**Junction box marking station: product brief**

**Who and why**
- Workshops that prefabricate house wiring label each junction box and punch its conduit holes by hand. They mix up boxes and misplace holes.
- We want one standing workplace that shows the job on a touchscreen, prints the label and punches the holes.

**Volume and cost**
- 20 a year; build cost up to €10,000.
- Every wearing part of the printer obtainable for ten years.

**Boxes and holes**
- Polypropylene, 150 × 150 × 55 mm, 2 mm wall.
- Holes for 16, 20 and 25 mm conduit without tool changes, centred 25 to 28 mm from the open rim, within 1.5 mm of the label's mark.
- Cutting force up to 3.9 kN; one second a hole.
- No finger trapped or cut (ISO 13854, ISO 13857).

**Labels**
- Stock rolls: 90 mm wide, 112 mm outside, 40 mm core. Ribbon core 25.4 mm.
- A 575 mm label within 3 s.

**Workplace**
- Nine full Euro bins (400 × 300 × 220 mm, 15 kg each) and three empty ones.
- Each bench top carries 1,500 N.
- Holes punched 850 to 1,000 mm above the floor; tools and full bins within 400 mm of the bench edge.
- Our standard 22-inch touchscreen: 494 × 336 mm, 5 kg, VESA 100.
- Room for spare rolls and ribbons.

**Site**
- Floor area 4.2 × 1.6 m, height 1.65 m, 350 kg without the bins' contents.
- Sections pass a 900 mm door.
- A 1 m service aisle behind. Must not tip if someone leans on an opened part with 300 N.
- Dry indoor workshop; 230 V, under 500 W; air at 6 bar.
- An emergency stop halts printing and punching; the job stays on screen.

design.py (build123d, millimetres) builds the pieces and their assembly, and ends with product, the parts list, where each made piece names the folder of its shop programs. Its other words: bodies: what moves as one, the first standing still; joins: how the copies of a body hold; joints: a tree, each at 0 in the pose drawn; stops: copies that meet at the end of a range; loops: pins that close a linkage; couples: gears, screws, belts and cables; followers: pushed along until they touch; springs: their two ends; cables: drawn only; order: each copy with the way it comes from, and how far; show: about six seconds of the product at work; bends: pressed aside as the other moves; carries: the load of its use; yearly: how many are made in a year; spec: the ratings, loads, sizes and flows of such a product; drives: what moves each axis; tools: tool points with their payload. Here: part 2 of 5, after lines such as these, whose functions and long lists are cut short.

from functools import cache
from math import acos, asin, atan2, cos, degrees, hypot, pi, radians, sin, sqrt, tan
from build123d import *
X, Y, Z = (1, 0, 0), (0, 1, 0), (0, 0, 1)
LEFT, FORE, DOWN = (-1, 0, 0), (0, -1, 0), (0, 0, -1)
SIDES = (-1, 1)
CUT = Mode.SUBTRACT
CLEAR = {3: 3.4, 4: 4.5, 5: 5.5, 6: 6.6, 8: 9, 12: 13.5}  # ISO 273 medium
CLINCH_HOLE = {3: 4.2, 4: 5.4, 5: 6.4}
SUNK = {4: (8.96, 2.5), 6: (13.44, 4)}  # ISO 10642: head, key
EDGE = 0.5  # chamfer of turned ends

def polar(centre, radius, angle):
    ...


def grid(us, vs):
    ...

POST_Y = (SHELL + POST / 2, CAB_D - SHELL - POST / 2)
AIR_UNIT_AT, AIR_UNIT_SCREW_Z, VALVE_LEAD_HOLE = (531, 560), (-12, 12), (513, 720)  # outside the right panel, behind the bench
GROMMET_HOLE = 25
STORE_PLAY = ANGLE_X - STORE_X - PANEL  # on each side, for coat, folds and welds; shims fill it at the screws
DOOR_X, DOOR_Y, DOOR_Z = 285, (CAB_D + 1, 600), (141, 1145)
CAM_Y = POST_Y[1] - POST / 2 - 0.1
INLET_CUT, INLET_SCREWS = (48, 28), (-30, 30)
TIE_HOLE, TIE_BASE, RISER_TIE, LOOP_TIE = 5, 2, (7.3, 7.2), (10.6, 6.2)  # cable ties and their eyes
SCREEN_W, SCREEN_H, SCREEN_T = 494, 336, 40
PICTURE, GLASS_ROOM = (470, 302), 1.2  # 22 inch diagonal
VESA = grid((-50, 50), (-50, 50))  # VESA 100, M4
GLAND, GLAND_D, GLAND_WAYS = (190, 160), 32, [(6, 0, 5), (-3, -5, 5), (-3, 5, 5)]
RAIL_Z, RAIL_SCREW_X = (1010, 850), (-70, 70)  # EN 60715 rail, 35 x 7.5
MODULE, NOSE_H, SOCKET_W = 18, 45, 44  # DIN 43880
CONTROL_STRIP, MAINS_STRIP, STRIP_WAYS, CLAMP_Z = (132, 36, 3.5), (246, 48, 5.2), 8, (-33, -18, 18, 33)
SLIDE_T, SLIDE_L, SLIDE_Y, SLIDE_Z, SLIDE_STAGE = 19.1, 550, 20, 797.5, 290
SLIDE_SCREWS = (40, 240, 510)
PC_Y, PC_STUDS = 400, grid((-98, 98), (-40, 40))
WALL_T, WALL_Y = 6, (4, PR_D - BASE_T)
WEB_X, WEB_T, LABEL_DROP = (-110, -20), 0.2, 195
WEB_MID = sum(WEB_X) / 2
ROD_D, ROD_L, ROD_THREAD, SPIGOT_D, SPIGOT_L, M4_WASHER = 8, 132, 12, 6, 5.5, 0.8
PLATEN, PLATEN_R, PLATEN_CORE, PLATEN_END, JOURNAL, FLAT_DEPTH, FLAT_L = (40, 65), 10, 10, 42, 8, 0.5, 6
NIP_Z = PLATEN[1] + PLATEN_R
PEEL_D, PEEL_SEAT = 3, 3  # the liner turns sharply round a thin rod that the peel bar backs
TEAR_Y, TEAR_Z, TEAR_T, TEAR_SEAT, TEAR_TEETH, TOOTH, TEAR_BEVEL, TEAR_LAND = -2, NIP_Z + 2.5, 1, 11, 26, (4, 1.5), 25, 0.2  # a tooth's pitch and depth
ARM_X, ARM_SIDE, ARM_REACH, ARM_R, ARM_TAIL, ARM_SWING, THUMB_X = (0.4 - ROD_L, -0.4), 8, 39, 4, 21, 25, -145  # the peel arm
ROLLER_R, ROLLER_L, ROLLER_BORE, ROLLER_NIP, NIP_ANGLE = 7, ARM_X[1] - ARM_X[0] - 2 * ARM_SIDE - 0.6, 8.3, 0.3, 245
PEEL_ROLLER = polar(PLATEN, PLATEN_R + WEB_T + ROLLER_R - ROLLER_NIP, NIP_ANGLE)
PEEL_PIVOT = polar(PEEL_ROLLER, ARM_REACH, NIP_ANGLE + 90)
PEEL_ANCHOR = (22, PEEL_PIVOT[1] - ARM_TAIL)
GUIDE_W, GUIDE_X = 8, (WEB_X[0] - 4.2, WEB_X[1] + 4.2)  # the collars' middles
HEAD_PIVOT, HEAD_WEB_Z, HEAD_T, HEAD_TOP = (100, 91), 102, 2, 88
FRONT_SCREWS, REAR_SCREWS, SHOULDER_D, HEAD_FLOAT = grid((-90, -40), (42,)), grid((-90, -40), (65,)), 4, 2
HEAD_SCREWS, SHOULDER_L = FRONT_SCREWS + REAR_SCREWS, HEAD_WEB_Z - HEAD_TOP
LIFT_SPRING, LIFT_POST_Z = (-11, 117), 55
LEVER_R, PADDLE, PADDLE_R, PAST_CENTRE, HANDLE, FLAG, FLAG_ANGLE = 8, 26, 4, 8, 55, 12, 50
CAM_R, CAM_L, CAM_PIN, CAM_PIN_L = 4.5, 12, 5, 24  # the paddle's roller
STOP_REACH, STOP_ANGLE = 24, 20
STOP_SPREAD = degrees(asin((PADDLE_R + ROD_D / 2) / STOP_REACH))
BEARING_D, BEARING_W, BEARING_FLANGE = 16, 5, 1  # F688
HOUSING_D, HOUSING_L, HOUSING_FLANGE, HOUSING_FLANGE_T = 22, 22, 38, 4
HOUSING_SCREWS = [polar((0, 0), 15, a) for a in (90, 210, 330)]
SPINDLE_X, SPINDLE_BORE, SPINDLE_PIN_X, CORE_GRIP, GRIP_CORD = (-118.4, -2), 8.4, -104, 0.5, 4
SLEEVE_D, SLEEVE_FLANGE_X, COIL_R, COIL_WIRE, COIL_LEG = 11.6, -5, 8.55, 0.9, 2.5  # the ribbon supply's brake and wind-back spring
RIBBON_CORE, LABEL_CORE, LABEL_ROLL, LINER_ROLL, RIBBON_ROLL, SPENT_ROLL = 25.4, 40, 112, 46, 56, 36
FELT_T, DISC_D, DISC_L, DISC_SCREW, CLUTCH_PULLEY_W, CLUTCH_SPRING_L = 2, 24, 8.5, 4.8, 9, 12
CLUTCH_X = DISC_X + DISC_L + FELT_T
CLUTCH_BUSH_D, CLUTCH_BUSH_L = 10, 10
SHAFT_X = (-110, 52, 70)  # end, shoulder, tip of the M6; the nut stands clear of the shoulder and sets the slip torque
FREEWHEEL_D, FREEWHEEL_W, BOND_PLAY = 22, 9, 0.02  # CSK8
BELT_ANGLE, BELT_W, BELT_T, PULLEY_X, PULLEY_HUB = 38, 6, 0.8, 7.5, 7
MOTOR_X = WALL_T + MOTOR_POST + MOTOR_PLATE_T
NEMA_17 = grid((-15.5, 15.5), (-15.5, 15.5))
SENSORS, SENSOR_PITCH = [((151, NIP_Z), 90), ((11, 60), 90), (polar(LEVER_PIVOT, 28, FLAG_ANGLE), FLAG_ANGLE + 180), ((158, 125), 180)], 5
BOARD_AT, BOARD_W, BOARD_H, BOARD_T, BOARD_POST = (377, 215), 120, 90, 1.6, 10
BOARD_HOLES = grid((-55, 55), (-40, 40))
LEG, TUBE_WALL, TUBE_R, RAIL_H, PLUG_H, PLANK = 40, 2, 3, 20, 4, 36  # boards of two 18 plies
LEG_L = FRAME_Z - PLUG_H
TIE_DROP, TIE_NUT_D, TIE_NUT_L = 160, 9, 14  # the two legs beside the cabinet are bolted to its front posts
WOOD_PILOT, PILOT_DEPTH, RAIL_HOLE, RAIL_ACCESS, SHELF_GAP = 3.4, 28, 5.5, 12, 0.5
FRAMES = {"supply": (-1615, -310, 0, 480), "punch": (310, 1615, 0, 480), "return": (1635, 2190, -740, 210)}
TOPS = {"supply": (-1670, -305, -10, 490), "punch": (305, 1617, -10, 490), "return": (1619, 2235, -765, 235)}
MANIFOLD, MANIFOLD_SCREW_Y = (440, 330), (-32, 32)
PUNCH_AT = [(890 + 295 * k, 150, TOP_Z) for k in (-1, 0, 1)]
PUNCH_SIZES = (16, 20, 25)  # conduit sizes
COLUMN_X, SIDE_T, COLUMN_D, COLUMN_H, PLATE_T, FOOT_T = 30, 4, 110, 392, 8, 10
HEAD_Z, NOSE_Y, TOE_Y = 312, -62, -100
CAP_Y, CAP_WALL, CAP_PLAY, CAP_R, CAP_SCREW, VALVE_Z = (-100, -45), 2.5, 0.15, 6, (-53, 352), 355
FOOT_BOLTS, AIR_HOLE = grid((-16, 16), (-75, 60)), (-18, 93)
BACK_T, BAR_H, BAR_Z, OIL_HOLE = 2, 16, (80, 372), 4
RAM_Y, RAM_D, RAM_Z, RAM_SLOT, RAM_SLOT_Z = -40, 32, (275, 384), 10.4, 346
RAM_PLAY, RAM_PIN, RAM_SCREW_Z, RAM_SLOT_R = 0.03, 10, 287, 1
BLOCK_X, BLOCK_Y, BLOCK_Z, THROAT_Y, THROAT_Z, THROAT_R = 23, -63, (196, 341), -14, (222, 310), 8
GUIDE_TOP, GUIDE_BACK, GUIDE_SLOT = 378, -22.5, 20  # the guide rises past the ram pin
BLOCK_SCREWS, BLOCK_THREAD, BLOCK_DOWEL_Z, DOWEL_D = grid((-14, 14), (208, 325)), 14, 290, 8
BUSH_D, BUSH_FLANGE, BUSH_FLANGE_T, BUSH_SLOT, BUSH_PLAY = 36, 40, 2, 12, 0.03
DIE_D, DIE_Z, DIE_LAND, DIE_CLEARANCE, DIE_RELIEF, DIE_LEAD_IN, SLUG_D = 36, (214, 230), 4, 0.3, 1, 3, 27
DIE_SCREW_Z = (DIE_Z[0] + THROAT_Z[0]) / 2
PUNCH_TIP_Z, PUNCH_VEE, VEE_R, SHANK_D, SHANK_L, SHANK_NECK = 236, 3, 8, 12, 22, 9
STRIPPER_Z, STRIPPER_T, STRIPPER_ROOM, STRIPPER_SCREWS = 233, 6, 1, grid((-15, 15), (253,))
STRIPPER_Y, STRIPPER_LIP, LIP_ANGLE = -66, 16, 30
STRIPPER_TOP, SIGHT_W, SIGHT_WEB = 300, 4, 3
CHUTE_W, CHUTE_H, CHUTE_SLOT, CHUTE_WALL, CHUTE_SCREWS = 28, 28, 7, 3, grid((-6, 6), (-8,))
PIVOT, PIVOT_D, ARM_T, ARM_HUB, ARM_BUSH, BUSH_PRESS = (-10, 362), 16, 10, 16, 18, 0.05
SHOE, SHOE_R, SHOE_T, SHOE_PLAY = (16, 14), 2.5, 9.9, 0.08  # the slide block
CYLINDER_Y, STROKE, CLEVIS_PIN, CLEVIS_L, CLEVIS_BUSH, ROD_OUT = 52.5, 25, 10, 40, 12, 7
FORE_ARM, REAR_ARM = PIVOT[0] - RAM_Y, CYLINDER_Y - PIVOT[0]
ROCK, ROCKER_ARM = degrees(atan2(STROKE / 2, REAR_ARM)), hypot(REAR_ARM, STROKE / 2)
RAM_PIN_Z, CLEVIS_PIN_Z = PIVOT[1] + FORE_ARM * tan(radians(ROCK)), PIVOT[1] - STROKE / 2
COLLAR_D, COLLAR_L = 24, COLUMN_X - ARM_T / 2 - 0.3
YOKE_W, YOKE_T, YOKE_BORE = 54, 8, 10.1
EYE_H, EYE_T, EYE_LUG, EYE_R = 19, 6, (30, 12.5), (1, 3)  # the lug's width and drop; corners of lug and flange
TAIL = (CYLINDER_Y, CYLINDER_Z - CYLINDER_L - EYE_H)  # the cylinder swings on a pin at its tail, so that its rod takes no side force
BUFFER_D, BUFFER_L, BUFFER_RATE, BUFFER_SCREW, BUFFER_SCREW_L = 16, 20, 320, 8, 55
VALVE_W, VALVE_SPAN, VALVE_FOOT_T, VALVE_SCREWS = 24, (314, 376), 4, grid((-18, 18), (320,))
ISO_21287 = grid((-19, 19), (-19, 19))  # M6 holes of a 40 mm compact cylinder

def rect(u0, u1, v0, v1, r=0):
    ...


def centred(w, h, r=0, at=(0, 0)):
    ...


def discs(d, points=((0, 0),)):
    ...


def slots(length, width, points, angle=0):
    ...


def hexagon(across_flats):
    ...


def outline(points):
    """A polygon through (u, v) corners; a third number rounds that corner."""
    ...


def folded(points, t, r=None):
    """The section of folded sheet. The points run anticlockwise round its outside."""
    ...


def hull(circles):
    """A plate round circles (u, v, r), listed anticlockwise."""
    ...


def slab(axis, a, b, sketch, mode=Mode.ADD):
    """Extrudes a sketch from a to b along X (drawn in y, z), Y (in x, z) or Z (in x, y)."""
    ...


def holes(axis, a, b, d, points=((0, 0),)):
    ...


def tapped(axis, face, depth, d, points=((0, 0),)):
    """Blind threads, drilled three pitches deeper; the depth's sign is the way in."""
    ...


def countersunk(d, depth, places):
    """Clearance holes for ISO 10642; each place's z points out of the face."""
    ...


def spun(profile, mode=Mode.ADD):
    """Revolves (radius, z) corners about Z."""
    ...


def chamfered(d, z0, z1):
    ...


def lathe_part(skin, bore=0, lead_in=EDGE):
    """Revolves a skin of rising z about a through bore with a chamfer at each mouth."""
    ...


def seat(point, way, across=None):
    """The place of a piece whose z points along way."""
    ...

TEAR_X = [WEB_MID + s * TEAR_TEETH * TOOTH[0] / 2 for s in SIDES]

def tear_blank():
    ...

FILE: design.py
def make_tear_bar():
    """It reaches out of the fascia's slot. The strip comes out on its liner, and is torn off upward against the bevelled teeth."""
    rise = TEAR_T - TEAR_LAND
    with BuildPart() as p:
        tear_blank()
        slab(X, *TEAR_X, outline([(TEAR_Y, TEAR_Z), (TEAR_Y + rise / tan(radians(TEAR_BEVEL)), TEAR_Z), (TEAR_Y, TEAR_Z + rise)]), CUT)
    return p.part


SPIGOT_FIT, SHOULDER_EDGE = SPIGOT_D - 0.03, 0.2
SPIGOT = [(ROD_D / 2, -SHOULDER_EDGE), (ROD_D / 2 - SHOULDER_EDGE, 0), (SPIGOT_FIT / 2, 0)] + chamfered(SPIGOT_FIT, 0, SPIGOT_L)[2:]
GUIDE_ROD_SKIN = chamfered(ROD_D, 0, ROD_L)[:2] + [(r, ROD_L + z) for r, z in SPIGOT]
TIE_ROD_SKIN = [(r, -z) for r, z in SPIGOT[::-1]] + GUIDE_ROD_SKIN[2:]


def rod(skin):
    """A spigot locates it in a reamed hole, and a screw draws its shoulder up."""
    with BuildPart() as p:
        lathe_part(skin)
        tapped(Z, skin[0][1], ROD_THREAD, 4)
        tapped(Z, skin[-1][1], -ROD_THREAD, 4)
    return p.part


def make_guide_rod():
    return rod(GUIDE_ROD_SKIN)


def make_tie_rod():
    return rod(TIE_ROD_SKIN)


PEEL_X = (0.4 - ROD_L - PEEL_SEAT, PEEL_SEAT - 0.4)
PEEL_SKIN = chamfered(PEEL_D, *PEEL_X)


def make_peel_edge():
    with BuildPart() as p:
        lathe_part(PEEL_SKIN)
    return p.part


SPACER_D, SPACER_BORE, SPACER_L = 16, 8.2, CLUTCH_X - WALL_T
SPACER_SKIN = chamfered(SPACER_D, 0, SPACER_L)[:2] + [(SPACER_D / 2, SPACER_L - 3), (6, SPACER_L - 1), (6, SPACER_L)]


def make_idler_spacer():
    """Its nose bears on the freewheel's inner ring only."""
    with BuildPart() as p:
        lathe_part(SPACER_SKIN, SPACER_BORE, 0)
    return p.part


CORE_X = (-ROD_L + BEARING_FLANGE + 0.3, -BEARING_FLANGE)  # the platen's shoulders, with 0.3 of end play
PLATEN_SHOULDER = [(PLATEN_CORE / 2, CORE_X[1] - SHOULDER_EDGE), (PLATEN_CORE / 2 - SHOULDER_EDGE, CORE_X[1]), (JOURNAL / 2, CORE_X[1])]
PLATEN_SKIN = chamfered(JOURNAL, -ROD_L - BEARING_W, 0)[:2] + [(JOURNAL / 2, CORE_X[0])] + chamfered(PLATEN_CORE, *CORE_X)[:2] + PLATEN_SHOULDER + chamfered(JOURNAL, 0, PLATEN_END)[2:]


FLAT_X = PULLEY_X + PULLEY_HUB / 2


def make_platen_shaft():
    """One end screw clamps bearing, pulley and freewheel against its shoulder. With that and the cheek off, a worn platen slides out."""
    with BuildPart() as p:
        lathe_part(PLATEN_SKIN)
        tapped(Z, PLATEN_END, -ROD_THREAD, 4)
        slab(Y, JOURNAL / 2 - FLAT_DEPTH, JOURNAL, centred(2 * JOURNAL, FLAT_L, 0, (0, FLAT_X)), CUT)  # for the pulley's set screw
    return p.part


WINDER_SKIN = chamfered(JOURNAL, *SHAFT_X[:2]) + [(3, SHAFT_X[1]), (3, SHAFT_X[2] - 0.8), (2.2, SHAFT_X[2])]


def make_winder_shaft():
    with BuildPart() as p:
        lathe_part(WINDER_SKIN)
        holes(X, -JOURNAL, JOURNAL, 3, [(0, SPINDLE_PIN_X)])
    return p.part


HOUSING_SKIN = chamfered(HOUSING_D - 0.03, 0, 9)[:2] + [((HOUSING_D - 0.03) / 2, WALL_T)] + chamfered(HOUSING_FLANGE, WALL_T, WALL_T + HOUSING_FLANGE_T) + [(HOUSING_D / 2, WALL_T + HOUSING_FLANGE_T)] + chamfered(HOUSING_D, 0, HOUSING_L)[2:]


def make_bearing_housing():
    with BuildPart() as p:
        lathe_part(HOUSING_SKIN, BEARING_D, 0.3)
        holes(Z, WALL_T, WALL_T + HOUSING_FLANGE_T, CLEAR[3], HOUSING_SCREWS)
    return p.part


DISC_SKIN = [(5.2, 0), (5.2, 1)] + chamfered(DISC_D, 1, DISC_L)


def make_clutch_disc():
    with BuildPart() as p:
        lathe_part(DISC_SKIN, JOURNAL + 0.03, 0.3)
        holes(X, 0, DISC_D, 4, [(0, DISC_SCREW)])
    return p.part


ROLLER_SKIN = chamfered(2 * ROLLER_R, 0, ROLLER_L)


def make_peel_roller():
    with BuildPart() as p:
        lathe_part(ROLLER_SKIN, ROLLER_BORE, 0)
    return p.part


def from_pivot(at):
    return at[0] - PEEL_PIVOT[0], at[1] - PEEL_PIVOT[1]


def finger(start, reach, angle, r):
    return slots(reach - start + 2 * r, 2 * r, [polar((0, 0), (start + reach) / 2, angle)], angle)


AXLE_X = (ARM_X[0] + 2, ARM_X[1] - 0.2)
AXLE_SKIN = chamfered(ROD_D, *AXLE_X)


def make_peel_arm():
    """About its rod, shut. The spring pulls at the tail; the thumb tab swings it open until it lies on the anchor rod."""
    (x0, x1), axle, (u, v) = ARM_X, from_pivot(PEEL_ROLLER), from_pivot(PEEL_ANCHOR)
    reach = hypot(u, v)
    tab = degrees(atan2(v, u) - asin((ARM_R + ROD_D / 2) / reach)) - ARM_SWING
    with BuildPart() as p:
        slab(X, x0, x1, discs(2 * LEVER_R))
        for ends in ((x0, x0 + ARM_SIDE), (x1 - ARM_SIDE, x1)):
            slab(X, *ends, hull([(0, 0, LEVER_R), (*axle, ROLLER_R - 0.5)]))
        slab(X, x0, x0 + ARM_SIDE, finger(0, reach, tab, ARM_R))
        slab(X, THUMB_X, x0, finger(reach - 20, reach, tab, ARM_R))
        slab(X, WEB_MID - 2.5, WEB_MID + 2.5, finger(0, ARM_TAIL + 2, -90, ARM_R))
        holes(X, x0, x1, ROD_D + 0.3)
        holes(X, AXLE_X[0] - 0.2, x1, ROD_D + 0.2, [axle])  # blind, so that the centre wall keeps the axle in
        holes(X, WEB_MID - 2.5, WEB_MID + 2.5, 2.5, [(0, -ARM_TAIL)])
    return p.part


def make_peel_axle():
    with BuildPart() as p:
        lathe_part(AXLE_SKIN)
    return p.part


def spindle(core, ends=SPINDLE_X, bore=SPINDLE_BORE, boss=12):
    """A hub, a flange and a barrel with six ribs that centre the roll, and a groove for the rubber ring that grips its core."""
    (z0, z1), r = ends, core / 2
    lathe_part([(7.5, z0), (7.5, WEB_X[1] + 1), (30, WEB_X[1] + 1), (30, WEB_X[1] + 4), (boss, WEB_X[1] + 4), (boss, z1)], bore)
    rib = outline([(7, z0 + 1), (r - 4, z0 + 1), (r - 0.3, WEB_X[0]), (r - 0.3, WEB_X[1] + 1), (7, WEB_X[1] + 1)])
    for a in range(30, 360, 60):
        extrude(Plane.XZ.rotated((0, 0, a)) * rib, 1.2, both=True)
    revolve(Plane.XZ * rect(7, r - 0.6, WEB_MID - 5, WEB_MID + 5), Axis.Z)
    revolve(Plane.XZ * rect(r + CORE_GRIP - GRIP_CORD, r, WEB_MID - 0.6 * GRIP_CORD, WEB_MID + 0.6 * GRIP_CORD), Axis.Z, mode=CUT)


def make_ribbon_spindle():
    with BuildPart() as p:
        spindle(RIBBON_CORE)
        holes(X, -12, 12, CLEAR[3], [(0, SPINDLE_PIN_X)])
    return p.part


LEG_HOLE = [(COIL_R + 0.3, 0)]


def make_unwind_spindle():
    """The ribbon supply. It turns on the brake sleeve against the wind-back spring, which takes up the ribbon in back-feed."""
    with BuildPart() as p:
        spindle(RIBBON_CORE, (SPINDLE_X[0] + 0.4, SLEEVE_FLANGE_X - 0.4), SLEEVE_D + 0.4, 7.5)
        holes(Z, WEB_X[1] + 1, WEB_X[1] + 4, 2, LEG_HOLE)
    return p.part


def make_brake_sleeve():
    """It carries the clutch spring's push to the felt, past the spindle, and slips once the wind-back spring is wound."""
    with BuildPart() as p:
        lathe_part([(SLEEVE_D / 2, SPINDLE_X[0]), (SLEEVE_D / 2, SLEEVE_FLANGE_X), (12, SLEEVE_FLANGE_X), (12, SPINDLE_X[1])], SPINDLE_BORE, 0.3)
        holes(Z, SLEEVE_FLANGE_X, SPINDLE_X[1], 2, LEG_HOLE)
    return p.part


def make_label_spindle():
    with BuildPart() as p:
        spindle(LABEL_CORE)
        holes(X, -12, 12, CLEAR[3], [(0, SPINDLE_PIN_X)])
    return p.part


def make_head_bracket():
    x0, x1, low, rear = -ROD_L + 0.4, -0.4, HEAD_PIVOT[1] - 8, HEAD_PIVOT[0] + 10
    z = HEAD_WEB_Z - HEAD_T, HEAD_WEB_Z
    with BuildPart() as p:
        slab(Y, 32, rear, folded([(x1, low), (x1, HEAD_WEB_Z), (x0, HEAD_WEB_Z), (x0, low)], HEAD_T))
        slab(Z, *z, outline([(-18, rear), (x1 - 2 * HEAD_T, rear), (x1 - 2 * HEAD_T, LIFT_SPRING[1] + 4, 2), (-18, LIFT_SPRING[1] + 4, 2)]))  # tail for the lift spring
        holes(X, x0, x1, ROD_D + 0.1, [HEAD_PIVOT])
        holes(Z, *z, SHOULDER_D + 0.2, FRONT_SCREWS)
        holes(Z, *z, SHOULDER_D + 0.4, REAR_SCREWS)
        holes(Z, *z, 2.5, [LIFT_SPRING])
        slab(Z, *z, rect(-46, -16, 78, 94, 3), CUT)  # for the head's leads
    return p.part


def make_head_lever():
    """About its rod, shut: the paddle's roller stands past centre, the handle lies on the stop rod, and the flag faces its sensor."""
    paddle, tip = (WEB_MID - CAM_PIN_L / 2, WEB_MID + CAM_PIN_L / 2), [polar((0, 0), PADDLE, -90 - PAST_CENTRE)]
    with BuildPart() as p:
        slab(X, -ROD_L + 0.4, -0.4, discs(2 * LEVER_R))
        for ends, reach, angle in ((paddle, PADDLE, -90 - PAST_CENTRE), ((-131, -121), HANDLE, STOP_ANGLE + STOP_SPREAD), ((-33, -25), FLAG, FLAG_ANGLE)):
            slab(X, *ends, finger(0, reach, angle, PADDLE_R))
        holes(X, WEB_MID - CAM_L / 2 - 0.2, WEB_MID + CAM_L / 2 + 0.2, 2 * CAM_R + 1.5, tip)
        holes(X, *paddle, CAM_PIN + 0.1, tip)
        holes(X, -ROD_L, 0, ROD_D + 0.2)
    return p.part


def make_controller_board():
    with BuildPart() as p:
        slab(Z, 0, BOARD_T, centred(BOARD_W, BOARD_H, 2))
        holes(Z, 0, BOARD_T, 3.2, BOARD_HOLES)
    return p.part


# wire, outside diameter, active coils, free length, fitted length
HEAD_SPRING = (0.9, 8, 5, 19, HEAD_WEB_Z - HEAD_T - HEAD_TOP)
CLUTCH_SPRING = (1.1, 11, 3.5, 16, CLUTCH_SPRING_L)
LIFT_COIL = (1, 9, 11, 26, HEAD_WEB_Z - HEAD_T - LIFT_POST_Z - 2.75)
PEEL_COIL = (1.1, 11, 9, 28, PEEL_PIVOT[0] - ARM_R - PEEL_ANCHOR[0] - ROD_D / 2)


def coil(wire, outer, coils, free, fitted):
    with BuildPart() as p:
        slab(Z, 0, fitted, discs(outer))
        holes(Z, 0, fitted, outer - 2 * wire)
    return p.part


def make_head_spring():
    return coil(*HEAD_SPRING)


def make_clutch_spring():
    return coil(*CLUTCH_SPRING)


def make_lift_spring():
    return coil(*LIFT_COIL)


def make_peel_spring():
    return coil(*PEEL_COIL)


# ================================================================ benches
def spans(bench):
    """The clear length between the legs, along x and along y."""
    x0, x1, y0, y1 = FRAMES[bench]
    return x1 - x0 - 2 * LEG, y1 - y0 - 2 * LEG


def middle(box):
    return (box[0] + box[1]) / 2, (box[2] + box[3]) / 2


def rail_holes(length):
    return [s * round(0.3 * length) for s in SIDES]


def leg_places(bench):
    x0, x1, y0, y1 = FRAMES[bench]
    return grid((x0 + LEG / 2, x1 - LEG / 2), (y0 + LEG / 2, y1 - LEG / 2))


def rail_places(bench, along):
    """The middles of the two rails that run along x (0) or y (1)."""
    (x, y), (dx, dy) = middle(FRAMES[bench]), spans(bench)
    return [(x + s * (dx + LEG) / 2, y) if along else (x, y + s * (dy + LEG) / 2) for s in SIDES]


def screw_places(bench):
    dx, dy = spans(bench)
    return [(x + u, y) for x, y in rail_places(bench, 0) for u in rail_holes(dx)] + [(x, y + v) for x, y in rail_places(bench, 1) for v in rail_holes(dy)]


def tube(axis, length, w, h):
    slab(axis, -length / 2, length / 2, centred(w, h, TUBE_R))
    slab(axis, -length / 2, length / 2, centred(w - 2 * TUBE_WALL, h - 2 * TUBE_WALL, TUBE_R - TUBE_WALL), CUT)


def make_leg():
    with BuildPart() as p:
        tube(Z, LEG_L, LEG, LEG)
    return p.part


def make_tied_leg():
    with BuildPart() as p:
        tube(Z, LEG_L, LEG, LEG)
        for x, d in ((-LEG, CLEAR[6] + 0.4), (LEG, RAIL_ACCESS)):  # the bolts' heads bear on the wall next to the cabinet
            holes(X, 0, x, d, grid((POST_Y[0] - LEG / 2,), (-TIE_DROP, TIE_DROP)))
    return p.part


def rail(length):
    with BuildPart() as p:
        tube(X, length, LEG, RAIL_H)
        for z, d in ((RAIL_H, RAIL_HOLE), (-RAIL_H, RAIL_ACCESS)):  # the screws' heads bear on the upper wall
            holes(Z, 0, z, d, grid(rail_holes(length), (0,)))
    return p.part


def make_supply_rail():
    return rail(spans("supply")[0])


def make_punch_rail():
    return rail(spans("punch")[0])


def make_cross_rail():
    return rail(spans("supply")[1])


def make_return_rail():
    return rail(spans("return")[1])


def make_return_cross_rail():
    return rail(spans("return")[0])


PLANK_R = 2


def plank(length, width, pilots):
    """A board along x with eased long edges, and pilot holes in its underside."""
    slab(X, -length / 2, length / 2, rect(-width / 2, width / 2, 0, PLANK, PLANK_R))
    holes(Z, 0, PILOT_DEPTH, WOOD_PILOT, pilots)


def on_top(bench, points):
    """Places in the station, as seen from the middle of a top; the return's length lies along y."""
    x, y = middle(TOPS[bench])
    return [(v - y, x - u) if bench == "return" else (u - x, v - y) for u, v in points]


def top(bench):
    x0, x1, y0, y1 = TOPS[bench]
    plank(max(x1 - x0, y1 - y0), min(x1 - x0, y1 - y0), on_top(bench, screw_places(bench)))


def make_supply_top():
    with BuildPart() as p:
        top("supply")
    return p.part


def make_punch_top():
    with BuildPart() as p:
        top("punch")
        holes(Z, 0, PLANK, 10, on_top("punch", [(x + u, y + v) for x, y, _ in PUNCH_AT for u, v in FOOT_BOLTS + [AIR_HOLE]]))
        holes(Z, 0, PILOT_DEPTH, WOOD_PILOT, on_top("punch", [(MANIFOLD[0], MANIFOLD[1] + v) for v in MANIFOLD_SCREW_Y]))
    return p.part


def make_return_top():
    with BuildPart() as p:
        top("return")
    return p.part


def shelf(bench):
    length, width = max(spans(bench)), min(spans(bench))
    with BuildPart() as p:
        plank(length - 2 * SHELF_GAP, width + 2 * LEG, grid(rail_holes(length), [s * (width + LEG) / 2 for s in SIDES]))
    return p.part


def shelf_end(length):
    """Carries the shelf on between the legs, so that it can go into the welded frame."""
    with BuildPart() as p:
        plank(length - 2 * SHELF_GAP, LEG, grid(rail_holes(length), (0,)))
    return p.part


def make_supply_shelf():
    return shelf("supply")


def make_punch_shelf():
    return shelf("punch")


def make_return_shelf():
    return shelf("return")


def make_shelf_end():
    return shelf_end(spans("supply")[1])


def make_return_shelf_end():
    return shelf_end(spans("return")[0])


# ================================================================ punch
def make_column_side():
    with BuildPart() as p:
        slab(X, 0, SIDE_T, outline([(TOE_Y, 0), (COLUMN_D, 0), (COLUMN_D, COLUMN_H, 2 * BACK_T), (NOSE_Y, COLUMN_H, 4), (NOSE_Y, HEAD_Z, 4), (0, HEAD_Z, 6), (0, 36, 30), (TOE_Y, 14, 6)]))
        holes(X, 0, SIDE_T, PIVOT_D, [PIVOT, TAIL])
        holes(X, 0, SIDE_T, 4, [CAP_SCREW])
    return p.part


def make_column_face():
    with BuildPart() as p:
        slab(Y, 0, PLATE_T, rect(-COLUMN_X, COLUMN_X, FOOT_T, BLOCK_Z[1]))
        holes(Y, 0, PLATE_T, CLEAR[6], BLOCK_SCREWS)
        holes(Y, 0, PLATE_T, DOWEL_D, [(0, BLOCK_DOWEL_Z)])
    return p.part


def make_column_foot():
    with BuildPart() as p:
        slab(Z, 0, FOOT_T, rect(-COLUMN_X, COLUMN_X, TOE_Y, COLUMN_D - BACK_T - 0.5))
        holes(Z, 0, FOOT_T, 8, FOOT_BOLTS)
        holes(Z, 0, FOOT_T, 10, [AIR_HOLE])
    return p.part


def make_cylinder_eye():
    """About its pin. The flange is screwed under the cylinder."""
    (width, drop), under = EYE_LUG, EYE_H - EYE_T
    with BuildPart() as p:
        slab(Z, under, EYE_H, centred(YOKE_W, YOKE_W, EYE_R[1]))
        slab(Z, -drop, under, centred(ARM_T, width, EYE_R[0]))
        holes(X, -ARM_T, ARM_T, ARM_BUSH)
        countersunk(6, EYE_T, [seat((x, y, under), DOWN) for x, y in ISO_21287])
    return p.part


def make_rod_yoke():
    """The clevis clamps it on the piston rod's shoulder; it runs clear of the four buffer screws."""
    with BuildPart() as p:
        slab(Z, 0, YOKE_T, centred(YOKE_W, YOKE_W, 5))
        holes(Z, 0, YOKE_T, YOKE_BORE)
        holes(Z, 0, YOKE_T, CLEAR[BUFFER_SCREW], ISO_21287)
    return p.part


def make_cover_bar():
    with BuildPart() as p:
        slab(Y, -SIDE_T, 0, centred(2 * COLUMN_X, BAR_H))
        holes(Y, -SIDE_T, 0, 4)
    return p.part


def make_column_cover():
    with BuildPart() as p:
        slab(X, -COLUMN_X + 0.5, COLUMN_X - 0.5, folded([(COLUMN_D, 1), (COLUMN_D, COLUMN_H), (NOSE_Y + 4, COLUMN_H)], BACK_T))
        holes(Y, COLUMN_D - BACK_T, COLUMN_D, CLEAR[5], grid((0,), BAR_Z))
        holes(Z, COLUMN_H - BACK_T, COLUMN_H, OIL_HOLE, [(0, RAM_Y + 2)])  # oil for the ram and its slide block
    return p.part


BLOCK_OUTLINE = [(0, BLOCK_Z[0]), (0, BLOCK_Z[1]), (GUIDE_BACK, BLOCK_Z[1], THROAT_R), (GUIDE_BACK, GUIDE_TOP), (BLOCK_Y, GUIDE_TOP), (BLOCK_Y, THROAT_Z[1]),
                 (THROAT_Y, THROAT_Z[1], THROAT_R), (THROAT_Y, THROAT_Z[0], THROAT_R), (BLOCK_Y, THROAT_Z[0]), (BLOCK_Y, BLOCK_Z[0], 6)]


def make_tool_block():
    """Ram guide and die horn in one, so that both seats are finished in one setting."""
    with BuildPart() as p:
        slab(X, -BLOCK_X, BLOCK_X, outline(BLOCK_OUTLINE))
        holes(Z, THROAT_Z[1], GUIDE_TOP, BUSH_D, [(0, RAM_Y)])
        slab(Y, RAM_Y, 0, rect(-GUIDE_SLOT / 2, GUIDE_SLOT / 2, BLOCK_Z[1], GUIDE_TOP), CUT)  # for the rocker
        holes(Z, DIE_Z[0], THROAT_Z[0], DIE_D, [(0, RAM_Y)])
        holes(Z, BLOCK_Z[0], DIE_Z[0], SLUG_D, [(0, RAM_Y)])
        tapped(Y, 0, -BLOCK_THREAD, 6, BLOCK_SCREWS)
        holes(Y, THROAT_Y, 0, DOWEL_D, [(0, BLOCK_DOWEL_Z)])
        holes(Y, THROAT_Y, 0, 4, STRIPPER_SCREWS)
        holes(Y, BLOCK_Y, RAM_Y, 4, [(0, DIE_SCREW_Z)])
        tapped(Y, BLOCK_Y, 8, 4, VALVE_SCREWS)
        tapped(Z, BLOCK_Z[0], 8, 4, CHUTE_SCREWS)
    return p.part


BUSH_FIT = BUSH_D - BUSH_PLAY
BUSH_SKIN = chamfered(BUSH_FIT, THROAT_Z[1] - GUIDE_TOP, 0)[:2] + [(BUSH_FIT / 2, 0), (BUSH_FLANGE / 2, 0)] + chamfered(BUSH_FLANGE, 0, BUSH_FLANGE_T)[2:]


def make_ram_bush():
    """It slips into the block and is bonded there, so that its ground bore keeps its size."""
    with BuildPart() as p:
        lathe_part(BUSH_SKIN, RAM_D)
        slab(Y, 0, BUSH_FLANGE, rect(-BUSH_SLOT / 2, BUSH_SLOT / 2, BLOCK_Z[1] - GUIDE_TOP, BUSH_FLANGE_T), CUT)  # for the rocker
    return p.part


RAM_L = RAM_Z[1] - RAM_Z[0]
RAM_SKIN = chamfered(RAM_D - RAM_PLAY, 0, RAM_L)
SOCKET_DEPTH = SHANK_L + 4


def make_ram():
    with BuildPart() as p:
        lathe_part(RAM_SKIN)
        spun([(0, 0), (SHANK_D / 2 + EDGE, 0), (SHANK_D / 2, EDGE), (SHANK_D / 2, SOCKET_DEPTH), (0, SOCKET_DEPTH)], CUT)
        slab(Y, -RAM_D, RAM_D, rect(-RAM_SLOT / 2, RAM_SLOT / 2, RAM_SLOT_Z - RAM_Z[0], RAM_L + 5, RAM_SLOT_R), CUT)
        holes(X, -RAM_D, RAM_D, RAM_PIN, [(0, RAM_PIN_Z - RAM_Z[0])])
        holes(Y, 0, -RAM_D, 6, [(0, RAM_SCREW_Z - RAM_Z[0])])  # faces the operator
    return p.part


PUNCH_L, NECK_Z = RAM_Z[0] - PUNCH_TIP_Z, (RAM_SCREW_Z - RAM_Z[0] - 4, RAM_SCREW_Z - RAM_Z[0] + 4)
SHANK_FIT, NECK_R = SHANK_D - 0.02, 1.5
NECKS = (NECK_Z, (0, 5))  # for the set screw, and the shoulder's relief


def punch_vee(d):
    """The V face: two tips lead."""
    drop = PUNCH_VEE * 2 / d
    return [(-d / 2 - 1, -PUNCH_L - drop), (d / 2 + 1, -PUNCH_L - drop), (0, PUNCH_VEE - PUNCH_L, VEE_R)]


def punch(d):
    r = SHANK_FIT / 2
    with BuildPart() as p:
        lathe_part([(d / 2, -PUNCH_L), (d / 2, 0), (r, 0)] + chamfered(SHANK_FIT, 0, SHANK_L)[2:])
        for span in NECKS:
            revolve(Plane.XZ * rect(SHANK_NECK / 2, d, *span, NECK_R), Axis.Z, mode=CUT)
        slab(Y, -d, d, outline(punch_vee(d)), CUT)
    return p.part


DIE_H, DIE_FIT = DIE_Z[1] - DIE_Z[0], DIE_D - 0.02
DIE_SKIN = chamfered(DIE_FIT, 0, DIE_H)[:2] + [(DIE_FIT / 2, DIE_H - DIE_LEAD_IN), (DIE_FIT / 2 - DIE_LEAD_IN, DIE_H)]


def die(d):
    """The rim's chamfer leads the box on; the bore widens under the land to free the slug."""
    with BuildPart() as p:
        lathe_part(DIE_SKIN, d + DIE_CLEARANCE, 0)
        holes(Z, 0, DIE_H - DIE_LAND, d + DIE_RELIEF)
    return p.part


def make_punch_16():
    return punch(PUNCH_SIZES[0])


def make_punch_20():
    return punch(PUNCH_SIZES[1])


def make_punch_25():
    return punch(PUNCH_SIZES[2])


def make_die_16():
    return die(PUNCH_SIZES[0])


def make_die_20():
    return die(PUNCH_SIZES[1])


def make_die_25():
    return die(PUNCH_SIZES[2])


def stripper_blank(d):
    """Milled from bar, to the section of a fold. Its lip leads the box in, and its hole closes round the punch. The label's mark is sighted through the slot, and the box's rim
    stops at the spine. The flange rises past the ram's lower edge, so that no ledge lies within 25 of it (ISO 13854)."""
    lip, hole = polar((STRIPPER_Y, STRIPPER_Z), STRIPPER_LIP, 180 - LIP_ANGLE), d + STRIPPER_ROOM
    with BuildPart() as p:
        slab(X, -BLOCK_X, BLOCK_X, folded([lip, (STRIPPER_Y, STRIPPER_Z), (THROAT_Y, STRIPPER_Z), (THROAT_Y, STRIPPER_TOP)], STRIPPER_T))
        holes(Z, STRIPPER_Z, STRIPPER_Z + STRIPPER_T, hole, [(0, RAM_Y)])
        slab(Z, STRIPPER_Z, STRIPPER_TOP, rect(-SIGHT_W / 2, SIGHT_W / 2, TOE_Y, RAM_Y - hole / 2 - SIGHT_WEB, 1), CUT)
    return p.part


def stripper(d):
    with BuildPart() as p:
        add(stripper_blank(d))
        countersunk(4, STRIPPER_T, [seat((x, THROAT_Y - STRIPPER_T, z), FORE) for x, z in STRIPPER_SCREWS])
    return p.part


def make_stripper_16():
    return stripper(PUNCH_SIZES[0])


def make_stripper_20():
    return stripper(PUNCH_SIZES[1])


def make_stripper_25():
    return stripper(PUNCH_SIZES[2])

def make_slug_chute():
    """From the horn's underside. The slug slides back down a ramp and out of a slot that no finger enters (ISO 13857)."""
    def section(wall):
        front, back, rise = RAM_Y - CHUTE_W / 2, RAM_Y + CHUTE_W / 2, (CHUTE_SLOT + wall) * sqrt(2)
        ramp = front - wall * sqrt(2)
        return outline([(front - wall, 0), (front - wall, ramp - front + wall), (ramp + CHUTE_H, -CHUTE_H), (front + CHUTE_H + rise, -CHUTE_H), (back + wall, rise - CHUTE_W - wall), (back + wall, 0)][not wall:])

    x = CHUTE_W / 2 + CHUTE_WALL
    with BuildPart() as p:
        slab(X, -x, x, section(CHUTE_WALL))
        slab(Z, -CHUTE_WALL, 0, rect(-x, x, RAM_Y, -1, 2))
        slab(X, -CHUTE_W / 2, CHUTE_W / 2, section(0), CUT)
        holes(Z, -CHUTE_WALL, 0, CLEAR[4], CHUTE_SCREWS)
    return p.part


WAY_W = SHOE[1] + SHOE_PLAY
RAM_EYE = (SHOE[0] + 2, WAY_W, SHOE_R, (-FORE_ARM - 0.3, 0))  # length, width, corner, middle
NOSE_HALF, SMALL_END_R = 13.5, 11


def rocker_outline():
    fore = -FORE_ARM - 7
    return hull([(fore, NOSE_HALF - 6, 6), (fore, 6 - NOSE_HALF, 6), (0, 0, ARM_HUB), (ROCKER_ARM, 0, SMALL_END_R), (0, 0, ARM_HUB)])


def make_rocker():
    """The way of a slide block at the ram, and a bushed eye at the cylinder."""
    with BuildPart() as p:
        slab(X, -ARM_T / 2, ARM_T / 2, rocker_outline())
        holes(X, -ARM_T, ARM_T, ARM_BUSH)
        holes(X, -ARM_T, ARM_T, CLEVIS_BUSH, [(ROCKER_ARM, 0)])
        slab(X, -ARM_T, ARM_T, centred(*RAM_EYE), CUT)
    return p.part


SHOE_BORE = RAM_PIN + 0.03


def make_slide_block():
    with BuildPart() as p:
        slab(X, -SHOE_T / 2, SHOE_T / 2, centred(*SHOE, SHOE_R))
        holes(X, -SHOE_T, SHOE_T, SHOE_BORE)
    return p.part


PIVOT_X = COLUMN_X + SIDE_T
PIVOT_SKIN = chamfered(PIVOT_D - 0.03, -PIVOT_X, PIVOT_X)
COLLAR_SKIN = chamfered(COLLAR_D, 0, COLLAR_L)


def make_pivot_pin():
    with BuildPart() as p:
        lathe_part(PIVOT_SKIN)
    return p.part


def make_pivot_collar():
    with BuildPart() as p:
        lathe_part(COLLAR_SKIN, PIVOT_D)
        holes(Y, 0, COLLAR_D, 4, [(0, COLLAR_L / 4)])
    return p.part


def make_head_cap():
    x, z0, z1 = PIVOT_X + CAP_PLAY, HEAD_Z - 0.5, COLUMN_H + 0.5
    with BuildPart() as p:
        slab(Y, *CAP_Y, rect(-x - CAP_WALL, x + CAP_WALL, z0 - CAP_WALL, z1 + CAP_WALL, CAP_R - 2))
        fillet(p.faces().sort_by(Axis.Y)[0].edges(), CAP_R - 3)
        slab(Y, CAP_Y[0] + CAP_WALL, CAP_Y[1], rect(-x, x, z0, z1, 1), CUT)
        slab(Z, z0 - CAP_WALL, z0, rect(-BLOCK_X - 0.5, BLOCK_X + 0.5, BLOCK_Y - 0.5, CAP_Y[1]), CUT)
        holes(Y, CAP_Y[0], CAP_Y[0] + CAP_WALL, 31.5, [(0, VALVE_Z)])
        holes(X, -2 * x, 2 * x, 5, [CAP_SCREW])
    return p.part


# ================================================================ standard parts
def shank(d, length):
    return [(0, -length), (0.39 * d, -length), (d / 2, 0.11 * d - length), (d / 2, 0)]


@cache
def cap_screw(d, length):  # ISO 4762
    head, key = {3: (5.5, 2.5), 4: (7, 3), 5: (8.5, 4), 6: (10, 5), 8: (13, 6)}[d]
    with BuildPart() as p:
        spun(shank(d, length) + [(head / 2, 0), (head / 2, 0.9 * d), (head / 2 - 0.1 * d, d), (0, d)])
        slab(Z, 0.45 * d, d, hexagon(key), CUT)
    return p.part


@cache
def button_screw(d, length):  # ISO 7380
    head, h, key = {3: (5.7, 1.65, 2), 4: (7.6, 2.2, 2.5), 5: (9.5, 2.75, 3), 6: (10.5, 3.3, 4)}[d]
    with BuildPart() as p:
        spun(shank(d, length) + [(head / 2, 0), (head / 2, 0.15 * h), (0.45 * head, 0.4 * h), (0.22 * head, h), (0, h)])
        slab(Z, 0.4 * h, h, hexagon(key), CUT)
    return p.part


@cache
def sunk_screw(d, length):  # ISO 10642
    head, key = SUNK[d]
    with BuildPart() as p:
        spun(shank(d, length)[:-1] + [(d / 2, (d - head) / 2), (head / 2, 0), (0, 0)])
        slab(Z, -0.44 * d, 0, hexagon(key), CUT)
    return p.part


@cache
def shoulder_screw(length, shoulder=SHOULDER_D):  # ISO 7379
    """From its shoulder."""
    d, tip, head, h, key = {4: (3, 7, 7, 3, 2), 8: (6, 11, 13, 5.5, 4)}[shoulder]
    with BuildPart() as p:
        spun(shank(d, tip) + [(shoulder / 2, 0), (shoulder / 2, length), (head / 2, length), (head / 2, length + h), (0, length + h)])
        slab(Z, length + h / 3, length + h, hexagon(key), CUT)
    return p.part


@cache
def set_screw(d, length):  # ISO 4026
    with BuildPart() as p:
        spun(shank(d, length) + [(0, 0)])
        slab(Z, -0.39 * length, 0, hexagon(d / 2), CUT)
    return p.part


@cache
def tapping_screw(d, length):
    with BuildPart() as p:
        spun([(0, -length), (0.1 * d, -length), (d / 2, 0.8 * d - length), (d / 2, 0), (0.95 * d, 0), (0.95 * d, 0.48 * d), (0.63 * d, 0.83 * d), (0, 0.83 * d)])
        for cross in ((d, 0.2 * d), (0.2 * d, d)):
            slab(Z, 0.4 * d, d, centred(*cross), CUT)
    return p.part


@cache
def ring(bore, d, h, z0=0):
    with BuildPart() as p:
        lathe_part([(d / 2, z0), (d / 2, z0 + h)], bore, 0)
    return p.part


@cache
def nut(d, across_flats, h, insert=0):
    with BuildPart() as p:
        slab(Z, 0, h, hexagon(across_flats))
        if insert:
            spun([(0, h), (0.47 * across_flats, h), (0.4 * across_flats, h + insert), (0, h + insert)])
        holes(Z, 0, h + insert, d)
    return p.part


@cache
def clinch_nut(d):
    with BuildPart() as p:
        lathe_part([(CLINCH_HOLE[d] / 2, -0.9), (CLINCH_HOLE[d] / 2, 0), *grid(({3: 6.3, 4: 7.9, 5: 8.7}[d] / 2,), (0, 2 if d > 3 else 1.5))], d, 0)
    return p.part


@cache
def dowel(d, length):  # ISO 2338 and ISO 8734, and clinch studs
    with BuildPart() as p:
        lathe_part([(0.4 * d, 0), (d / 2, 0.1 * d), (d / 2, length - 0.1 * d), (0.4 * d, length)])
    return p.part


@cache
def standoff(length, d=3):
    with BuildPart() as p:
        slab(Z, 0, length, hexagon({3: 5.5, 4: 7}[d]))
        slab(Z, -d - 2, 0, discs(d))
        holes(Z, length - d - 5, length, d)
    return p.part


RACE = [(5.3, -BEARING_FLANGE), (5.3, 0.5), (6.5, 1.5), (5.3, 2.5), (5.3, BEARING_W - BEARING_FLANGE)]  # the balls are drawn as a ridge


def bearing_outer():
    with BuildPart() as p:
        spun([(9, -BEARING_FLANGE), (9, 0), (BEARING_D / 2, 0), (BEARING_D / 2, BEARING_W - BEARING_FLANGE)] + RACE[::-1])
    return p.part


def bearing_inner():
    with BuildPart() as p:
        lathe_part(RACE, JOURNAL, 0)
    return p.part


# ================================================================ bought units of the cabinet
def levelling_foot():
    with BuildPart() as p:
        lathe_part([(22, 3), (22, 5), (10, 12), (6, 12), (6, 130)])
        slab(Z, 12, 20, hexagon(14))
    return p.part


def shim_pack():
    """Its slot opens toward -y, so that it drops over the screw. The leaves are drawn as one"""
    with BuildPart() as p:
        slab(Z, 0, STORE_PLAY, centred(20, 18, 1))
        slab(Z, 0, STORE_PLAY, slots(25.5, CLEAR[5], [(0, -10)], 90), CUT)
    return p.part


def hinge_half(pin):
    """Half a weld-on hinge: the knuckle's lug points along -y."""
    with BuildPart() as p:
        slab(Z, 0, -40 if pin else 40, hull([(0, 0, 6), (-2, -6, 1), (2, -6, 1)]))
        slab(Z, 0, 24 if pin else 26, discs(7 if pin else 7.2), Mode.ADD if pin else CUT)
    return p.part


LOCK_L = DOOR_Y[1] - CAM_Y


def lock_housing():
    with BuildPart() as p:
        lathe_part([(9.5, 1 - LOCK_L), (9.5, 0), (12, 0), (11, 4)], 13.1, 0)
    return p.part


def lock_barrel():
    with BuildPart() as p:
        lathe_part([(8, -LOCK_L), (8, 0.9 - LOCK_L), (6.5, 0.9 - LOCK_L), (6.5, 4.1), (8, 4.1), (8, 5)])
        slab(Z, -LOCK_L - 2.8, -LOCK_L, centred(8, 8))
        slab(Z, -8, 5, centred(2, 9), CUT)
        holes(Z, -LOCK_L - 2.8, 8 - LOCK_L, 4)
    return p.part


def lock_cam():
    with BuildPart() as p:
        slab(Z, -LOCK_L - 3, -LOCK_L, slots(52, 18, [(-17, 0)]))
        slab(Z, -LOCK_L - 3, -LOCK_L, centred(8.1, 8.1), CUT)
    return p.part


@cache
def panel_fitting(flange, h):
    """A fitting for a 22.3 hole: its flange stands on z = 0."""
    with BuildPart() as p:
        lathe_part([(11, -26), (11, 0), (flange / 2, 0), (flange / 2, h - 2), (flange / 2 - 2, h)])
        holes(Z, 2, h, flange - 10)
    return p.part


def button_bezel():
    with BuildPart() as p:
        add(panel_fitting(42, 8))
        holes(Z, 2, 4, 35)  # holds the cap's collar
    return p.part


def button_cap():
    with BuildPart() as p:
        lathe_part([(17.4, 2), (17.4, 4), (15.9, 4), (15.9, 6.5), (15.4, 7)])
    return p.part


def mushroom():
    with BuildPart() as p:
        spun([(0, -26), (11, -26), (11, 0), (15, 0), (15, 14), (23, 16), (23, 30, 8), (0, 32)])
    return p.part


def contact_block():
    with BuildPart() as p:
        slab(Z, -52, -16, centred(30, 42, 2))
        holes(Z, -26, -16, 22)
    return p.part


def grommet(wall):
    r = GROMMET_HOLE / 2
    with BuildPart() as p:
        lathe_part([(r + 1, -wall - 1.5), (r + 1, -wall), (r, -wall), (r, 0), (r + 3, 0), (r + 3, 2)], 20, 0)
    return p.part


def cable_gland(ways):
    with BuildPart() as p:
        lathe_part([(GLAND_D / 2, -11), (GLAND_D / 2, 0), (17, 0), (17, 19), (12, 24)])
        slab(Z, 0, 6, hexagon(36))
        for x, y, d in ways:
            holes(Z, -11, 24, d, [(x, y)])
    return p.part


def inlet_gland():
    """M16, closed on a lead of 7."""
    with BuildPart() as p:
        lathe_part([(8, -8), (8, 0), (7.6, 0), (7.6, 5.5), (10.6, 5.5), (10.6, 19), (7.6, 25)])
        slab(Z, 0, 3.5, hexagon(19))
        holes(Z, -8, 25, 7)
    return p.part


def cable_tie(wall, w, h, base=TIE_BASE):
    """Its slit arrow snaps through the wall; the cables run along y."""
    eye, r = [(0, base + h / 2)], TIE_HOLE / 2
    with BuildPart() as p:
        spun([(0, base), (5, base), (5, 0), (r - 0.1, 0), (r - 0.1, -wall), (r + 0.4, -wall), (1, -wall - 3), (0, -wall - 3)])
        slab(Y, -2, 2, slots(w + 2.4, h + 2.4, eye))
        slab(Y, -2, 2, slots(w, h, eye), CUT)
        slab(Y, -4, 4, rect(-0.7, 0.7, -wall - 3, 0), CUT)
    return p.part


def mains_inlet():
    """IEC 60320 C14 with switch and fuse."""
    with BuildPart() as p:
        slab(Z, 0, 2.5, centred(68, 32, 4))
        slab(Z, -28, 0, centred(INLET_CUT[0] - 0.5, INLET_CUT[1] - 0.5, 2))
        slab(Z, -14, 2.5, outline([(-22, -10), (-22, 4), (-17, 10), (-2, 10), (3, 4), (3, -10)]), CUT)
        slab(Z, 2.5, 6, rect(10, 21, -9, 9, 1))
        holes(Z, 0, 2.5, CLEAR[3], grid(INLET_SCREWS, (0,)))
    return p.part


def ring_lug():
    with BuildPart() as p:
        slab(Z, 0, 1, hull([(0, 0, 5), (0, -13, 2.5)]))
        holes(Z, 0, 1, 5.3)
    return p.part


def din_rail():
    with BuildPart() as p:
        slab(X, -80, 80, outline([(0, -13.5), (6.5, -13.5), (6.5, -17.5), (7.5, -17.5), (7.5, -12.5), (1, -12.5), (1, 12.5), (7.5, 12.5), (7.5, 17.5), (6.5, 17.5), (6.5, 13.5), (0, 13.5)]))
        holes(Y, 0, 1, 5, grid(RAIL_SCREW_X, (0,)))
    return p.part


def din_body(width):
    """Hooked over the rail's lips."""
    slab(X, -width / 2, width / 2, rect(2, 51, -43, 43))
    slab(X, -width / 2, width / 2, outline([(2, -15), (6.5, -15), (6.5, -17.5), (7.5, -17.5), (7.5, 17.5), (6.5, 17.5), (6.5, 15), (2, 15)]), CUT)


def terminal_strip(width, pitch):
    """Terminals of four push-in clamps each, between an end plate and an end clamp."""
    joints = [(k - STRIP_WAYS / 2) * pitch for k in range(STRIP_WAYS + 1)]
    with BuildPart() as p:
        din_body(width)
        for x in joints:
            slab(X, x - 0.15, x + 0.15, rect(44, 51, -43, 43), CUT)
        holes(Y, 44, 51, pitch - 1.2, grid([x + pitch / 2 for x in joints[:-1]], CLAMP_Z))
    return p.part


def din_unit(width, kind):
    """DIN 43880 outline."""
    with BuildPart() as p:
        din_body(width)
        slab(Y, 51, 68, centred(width, NOSE_H))
        if kind == "breaker":
            slab(Y, 68, 76, centred(width - 6, 8, 2, (0, 6)))
        if kind == "socket":
            slab(Y, 68, 90, hull([(0, 0, 18), (0, -14, 8)]))  # its angled plug
        else:
            holes(Y, 46, 51, 5, grid((-width / 4, width / 4), (-33, 33)))
    return p.part


def air_unit():
    """Filter-regulator with bowl, drain, knob and gauge, the dump valve with its coil and silencer, and an elbow at each end."""
    with BuildPart() as p:
        slab(X, -36, 36, rect(0, 40, -20, 20, 4))
        slab(Z, -75, -20, discs(32, [(-18, 20)]))
        slab(Z, -85, -75, discs(8, [(-18, 20)]))
        slab(Z, 20, 48, discs(28, [(-18, 20)]))
        slab(Y, 40, 54, discs(28, [(-18, 0)]))
        slab(Z, 20, 50, centred(22, 30, 2, (18, 20)))
        slab(Z, -42, -20, discs(14, [(18, 20)]))
        slab(X, -42, 42, discs(11, [(20, 0)]))
        slab(Y, 13, 46, discs(12, grid((-42, 42), (0,))))
        holes(Y, 0, 40, CLEAR[4], grid((0,), AIR_UNIT_SCREW_Z))
    return p.part


def computer():
    with BuildPart() as p:
        slab(Z, 0, 2, centred(212, 110, 4))
        slab(Z, 0, 52, centred(176, 130, 4))
        for x in range(-72, 73, 12):
            slab(Z, 42, 52, centred(7, 130, 0, (x, 0)), CUT)
        for x in range(-60, 61, 24):
            slab(Y, 59, 65, centred(14, 8, 0, (x, 20)), CUT)
        holes(Z, 0, 2, CLEAR[5], PC_STUDS)
    return p.part


def slide_member(stage):
    """The outer (0), middle (1) or inner (2) member of a telescopic slide, with its stops."""
    half = [[(0, 26.5), (15, 26.5), (15, 22), (13, 22), (13, 24.5), (2, 24.5)],
            [(5, 17.5), (2.1, 17.5), (2.1, 24.4), (12.9, 24.4), (12.9, 20), (17, 20), (17, 15), (15, 15), (15, 17.5), (7, 17.5)],
            [(17.1, 11.5), (7.1, 11.5), (7.1, 17.4), (14.9, 17.4), (14.9, 13.5), (SLIDE_T, 13.5)]][stage]
    ends, lug = (0, SLIDE_STAGE + 10), (5,)
    tabs = [[(2, 4.9, ends)], [(2.2, 5, lug), (7, 10.5, ends)], [(7.3, 17.1, lug)]][stage]
    with BuildPart() as p:
        slab(Y, 0, SLIDE_L, outline(half + [(u, -v) for u, v in half[::-1]]))
        for u0, u1, places in tabs:
            for y, s in grid(places, SIDES):
                slab(Y, y, y + 5, rect(u0, u1, 5 * s, 9 * s))
        if stage != 1:
            holes(X, 0, SLIDE_T, 4, grid(SLIDE_SCREWS, (0,)))
    return p.part


def screen_case():
    """From the middle of its VESA face."""
    with BuildPart() as p:
        slab(Y, -SCREEN_T, -18, centred(SCREEN_W, SCREEN_H, 4))
        slab(Y, -18, 0, centred(380, 240, 20))
        slab(Y, -SCREEN_T, 3 - SCREEN_T, centred(*[side + 2 * GLASS_ROOM for side in PICTURE]), CUT)
        holes(Y, -9, 0, 4, VESA)
    return p.part


def block(w, d, h, r=0):
    with BuildPart() as p:
        slab(Z, 0, h, centred(w, d, r))
    return p.part


# ================================================================ bought units of the printer
def tip_radius(teeth):
    return teeth / pi - 0.254  # GT2


def pulley(teeth, bore, hub=PULLEY_HUB):
    r = tip_radius(teeth)
    with BuildPart() as p:
        slab(Z, hub + 1, hub + 8, discs(2 * r))
        holes(Z, hub + 1, hub + 8, 1.1, [polar((0, 0), r - 0.2, 360 * k / teeth) for k in range(teeth)])
        for z in (hub, hub + 8):
            slab(Z, z, z + 1, discs(2 * r + 4))
        if hub:
            slab(Z, 0, hub, discs(bore + 8))
            holes(X, 0, bore + 8, 3, [(0, hub / 2)])
        holes(Z, 0, hub + 9, bore)
    return p.part


SPRAGS = [(7, 0), (7, 3.5), (8, 4.5), (7, 5.5), (7, FREEWHEEL_W)]  # balls and sprags are drawn as a ridge


def freewheel_outer():
    with BuildPart() as p:
        spun([(FREEWHEEL_D / 2, 0), (FREEWHEEL_D / 2, FREEWHEEL_W)] + SPRAGS[::-1])
    return p.part


def freewheel_inner():
    with BuildPart() as p:
        lathe_part(SPRAGS, JOURNAL, 0.3)
    return p.part


def clutch_bush():
    with BuildPart() as p:
        lathe_part([(CLUTCH_BUSH_D / 2 + 0.02, 0), (CLUTCH_BUSH_D / 2 + 0.02, CLUTCH_PULLEY_W), (7.5, CLUTCH_PULLEY_W), (7.5, CLUTCH_BUSH_L)], JOURNAL + 0.06, 0)
    return p.part


def wind_back_spring():
    # its coils are drawn as a ring
    z0, z1 = WEB_X[1] + 4, SLEEVE_FLANGE_X
    with BuildPart() as p:
        lathe_part([(COIL_R + COIL_WIRE / 2, z0), (COIL_R + COIL_WIRE / 2, z1)], 2 * COIL_R - COIL_WIRE, 0)
        slab(Z, z0 - COIL_LEG, z1 + COIL_LEG, discs(COIL_WIRE - 0.02, [(COIL_R, 0)]))
    return p.part


def web_guide():
    with BuildPart() as p:
        lathe_part(chamfered(16, -GUIDE_W / 2, GUIDE_W / 2), ROD_D + 0.03, 0.3)
        holes(Y, 0, 8, 4)
    return p.part


def thumb_screw():
    with BuildPart() as p:
        spun(shank(4, 8) + chamfered(16, 0, 3.5) + [(0, 3.5)])
    return p.part


def belt(wheels):
    with BuildPart() as p:
        for back, mode in ((BELT_T, Mode.ADD), (0, CUT)):
            slab(X, 0, BELT_W, hull([(*at, tip_radius(teeth) + back) for at, teeth in wheels]), mode)
    return p.part


def grip_ring(core):
    with BuildPart() as p:
        Torus(core / 2 + CORE_GRIP - GRIP_CORD / 2, GRIP_CORD / 2)
    return p.part


def stepper_case():
    with BuildPart() as p:
        slab(Z, -48, 0, centred(42.3, 42.3))
        chamfer(p.edges().filter_by(Axis.Z), 4)
        slab(Z, 0, 2, discs(22))
        slab(Z, -46, -38, rect(21, 27, -8, 8))  # its socket
        holes(Z, -44, 2, 5.06)
        holes(Z, -38, -10, 26)
        holes(Z, -4.5, 0, 3, NEMA_17)
    return p.part


def stepper_rotor():
    with BuildPart() as p:
        lathe_part([(2.5, -43.9), (2.5, -37.9), (12.8, -37.9), (12.8, -10.1), (2.5, -10.1), (2.5, MOTOR_X - PULLEY_X)])
    return p.part


HEATER = (PLATEN[0], NIP_Z + 2 * WEB_T + 3, 3)  # the glazed ridge of the heater line


def print_head():
    with BuildPart() as p:
        slab(X, -124, -6, rect(37, 70, NIP_Z + 3, HEAD_TOP))
        slab(X, WEB_MID - 54, WEB_MID + 54, discs(2 * HEATER[2], [HEATER[:2]]))
        slab(X, -60, -16, rect(70, 76, 80, HEAD_TOP))  # power and data sockets
        holes(Z, HEAD_TOP - 7.5, HEAD_TOP, 3, HEAD_SCREWS)
    return p.part


def sensor(fork):
    with BuildPart() as p:
        slab(X, -45 if fork else -34, 0, centred(10, 18, 1))
        if fork:
            slab(X, -45, -14, centred(10, 3), CUT)
        else:
            holes(Z, 8, 9, 4, [(-29, 0)])
        holes(X, -6, 0, 3, [(0, SENSOR_PITCH)])
        slab(X, 0, WALL_T + 1, discs(4.8, [(0, -SENSOR_PITCH)]))  # the lead's bush, which also clocks it
        holes(X, 0, WALL_T + 1, 2.2, [(0, -SENSOR_PITCH)])
    return p.part
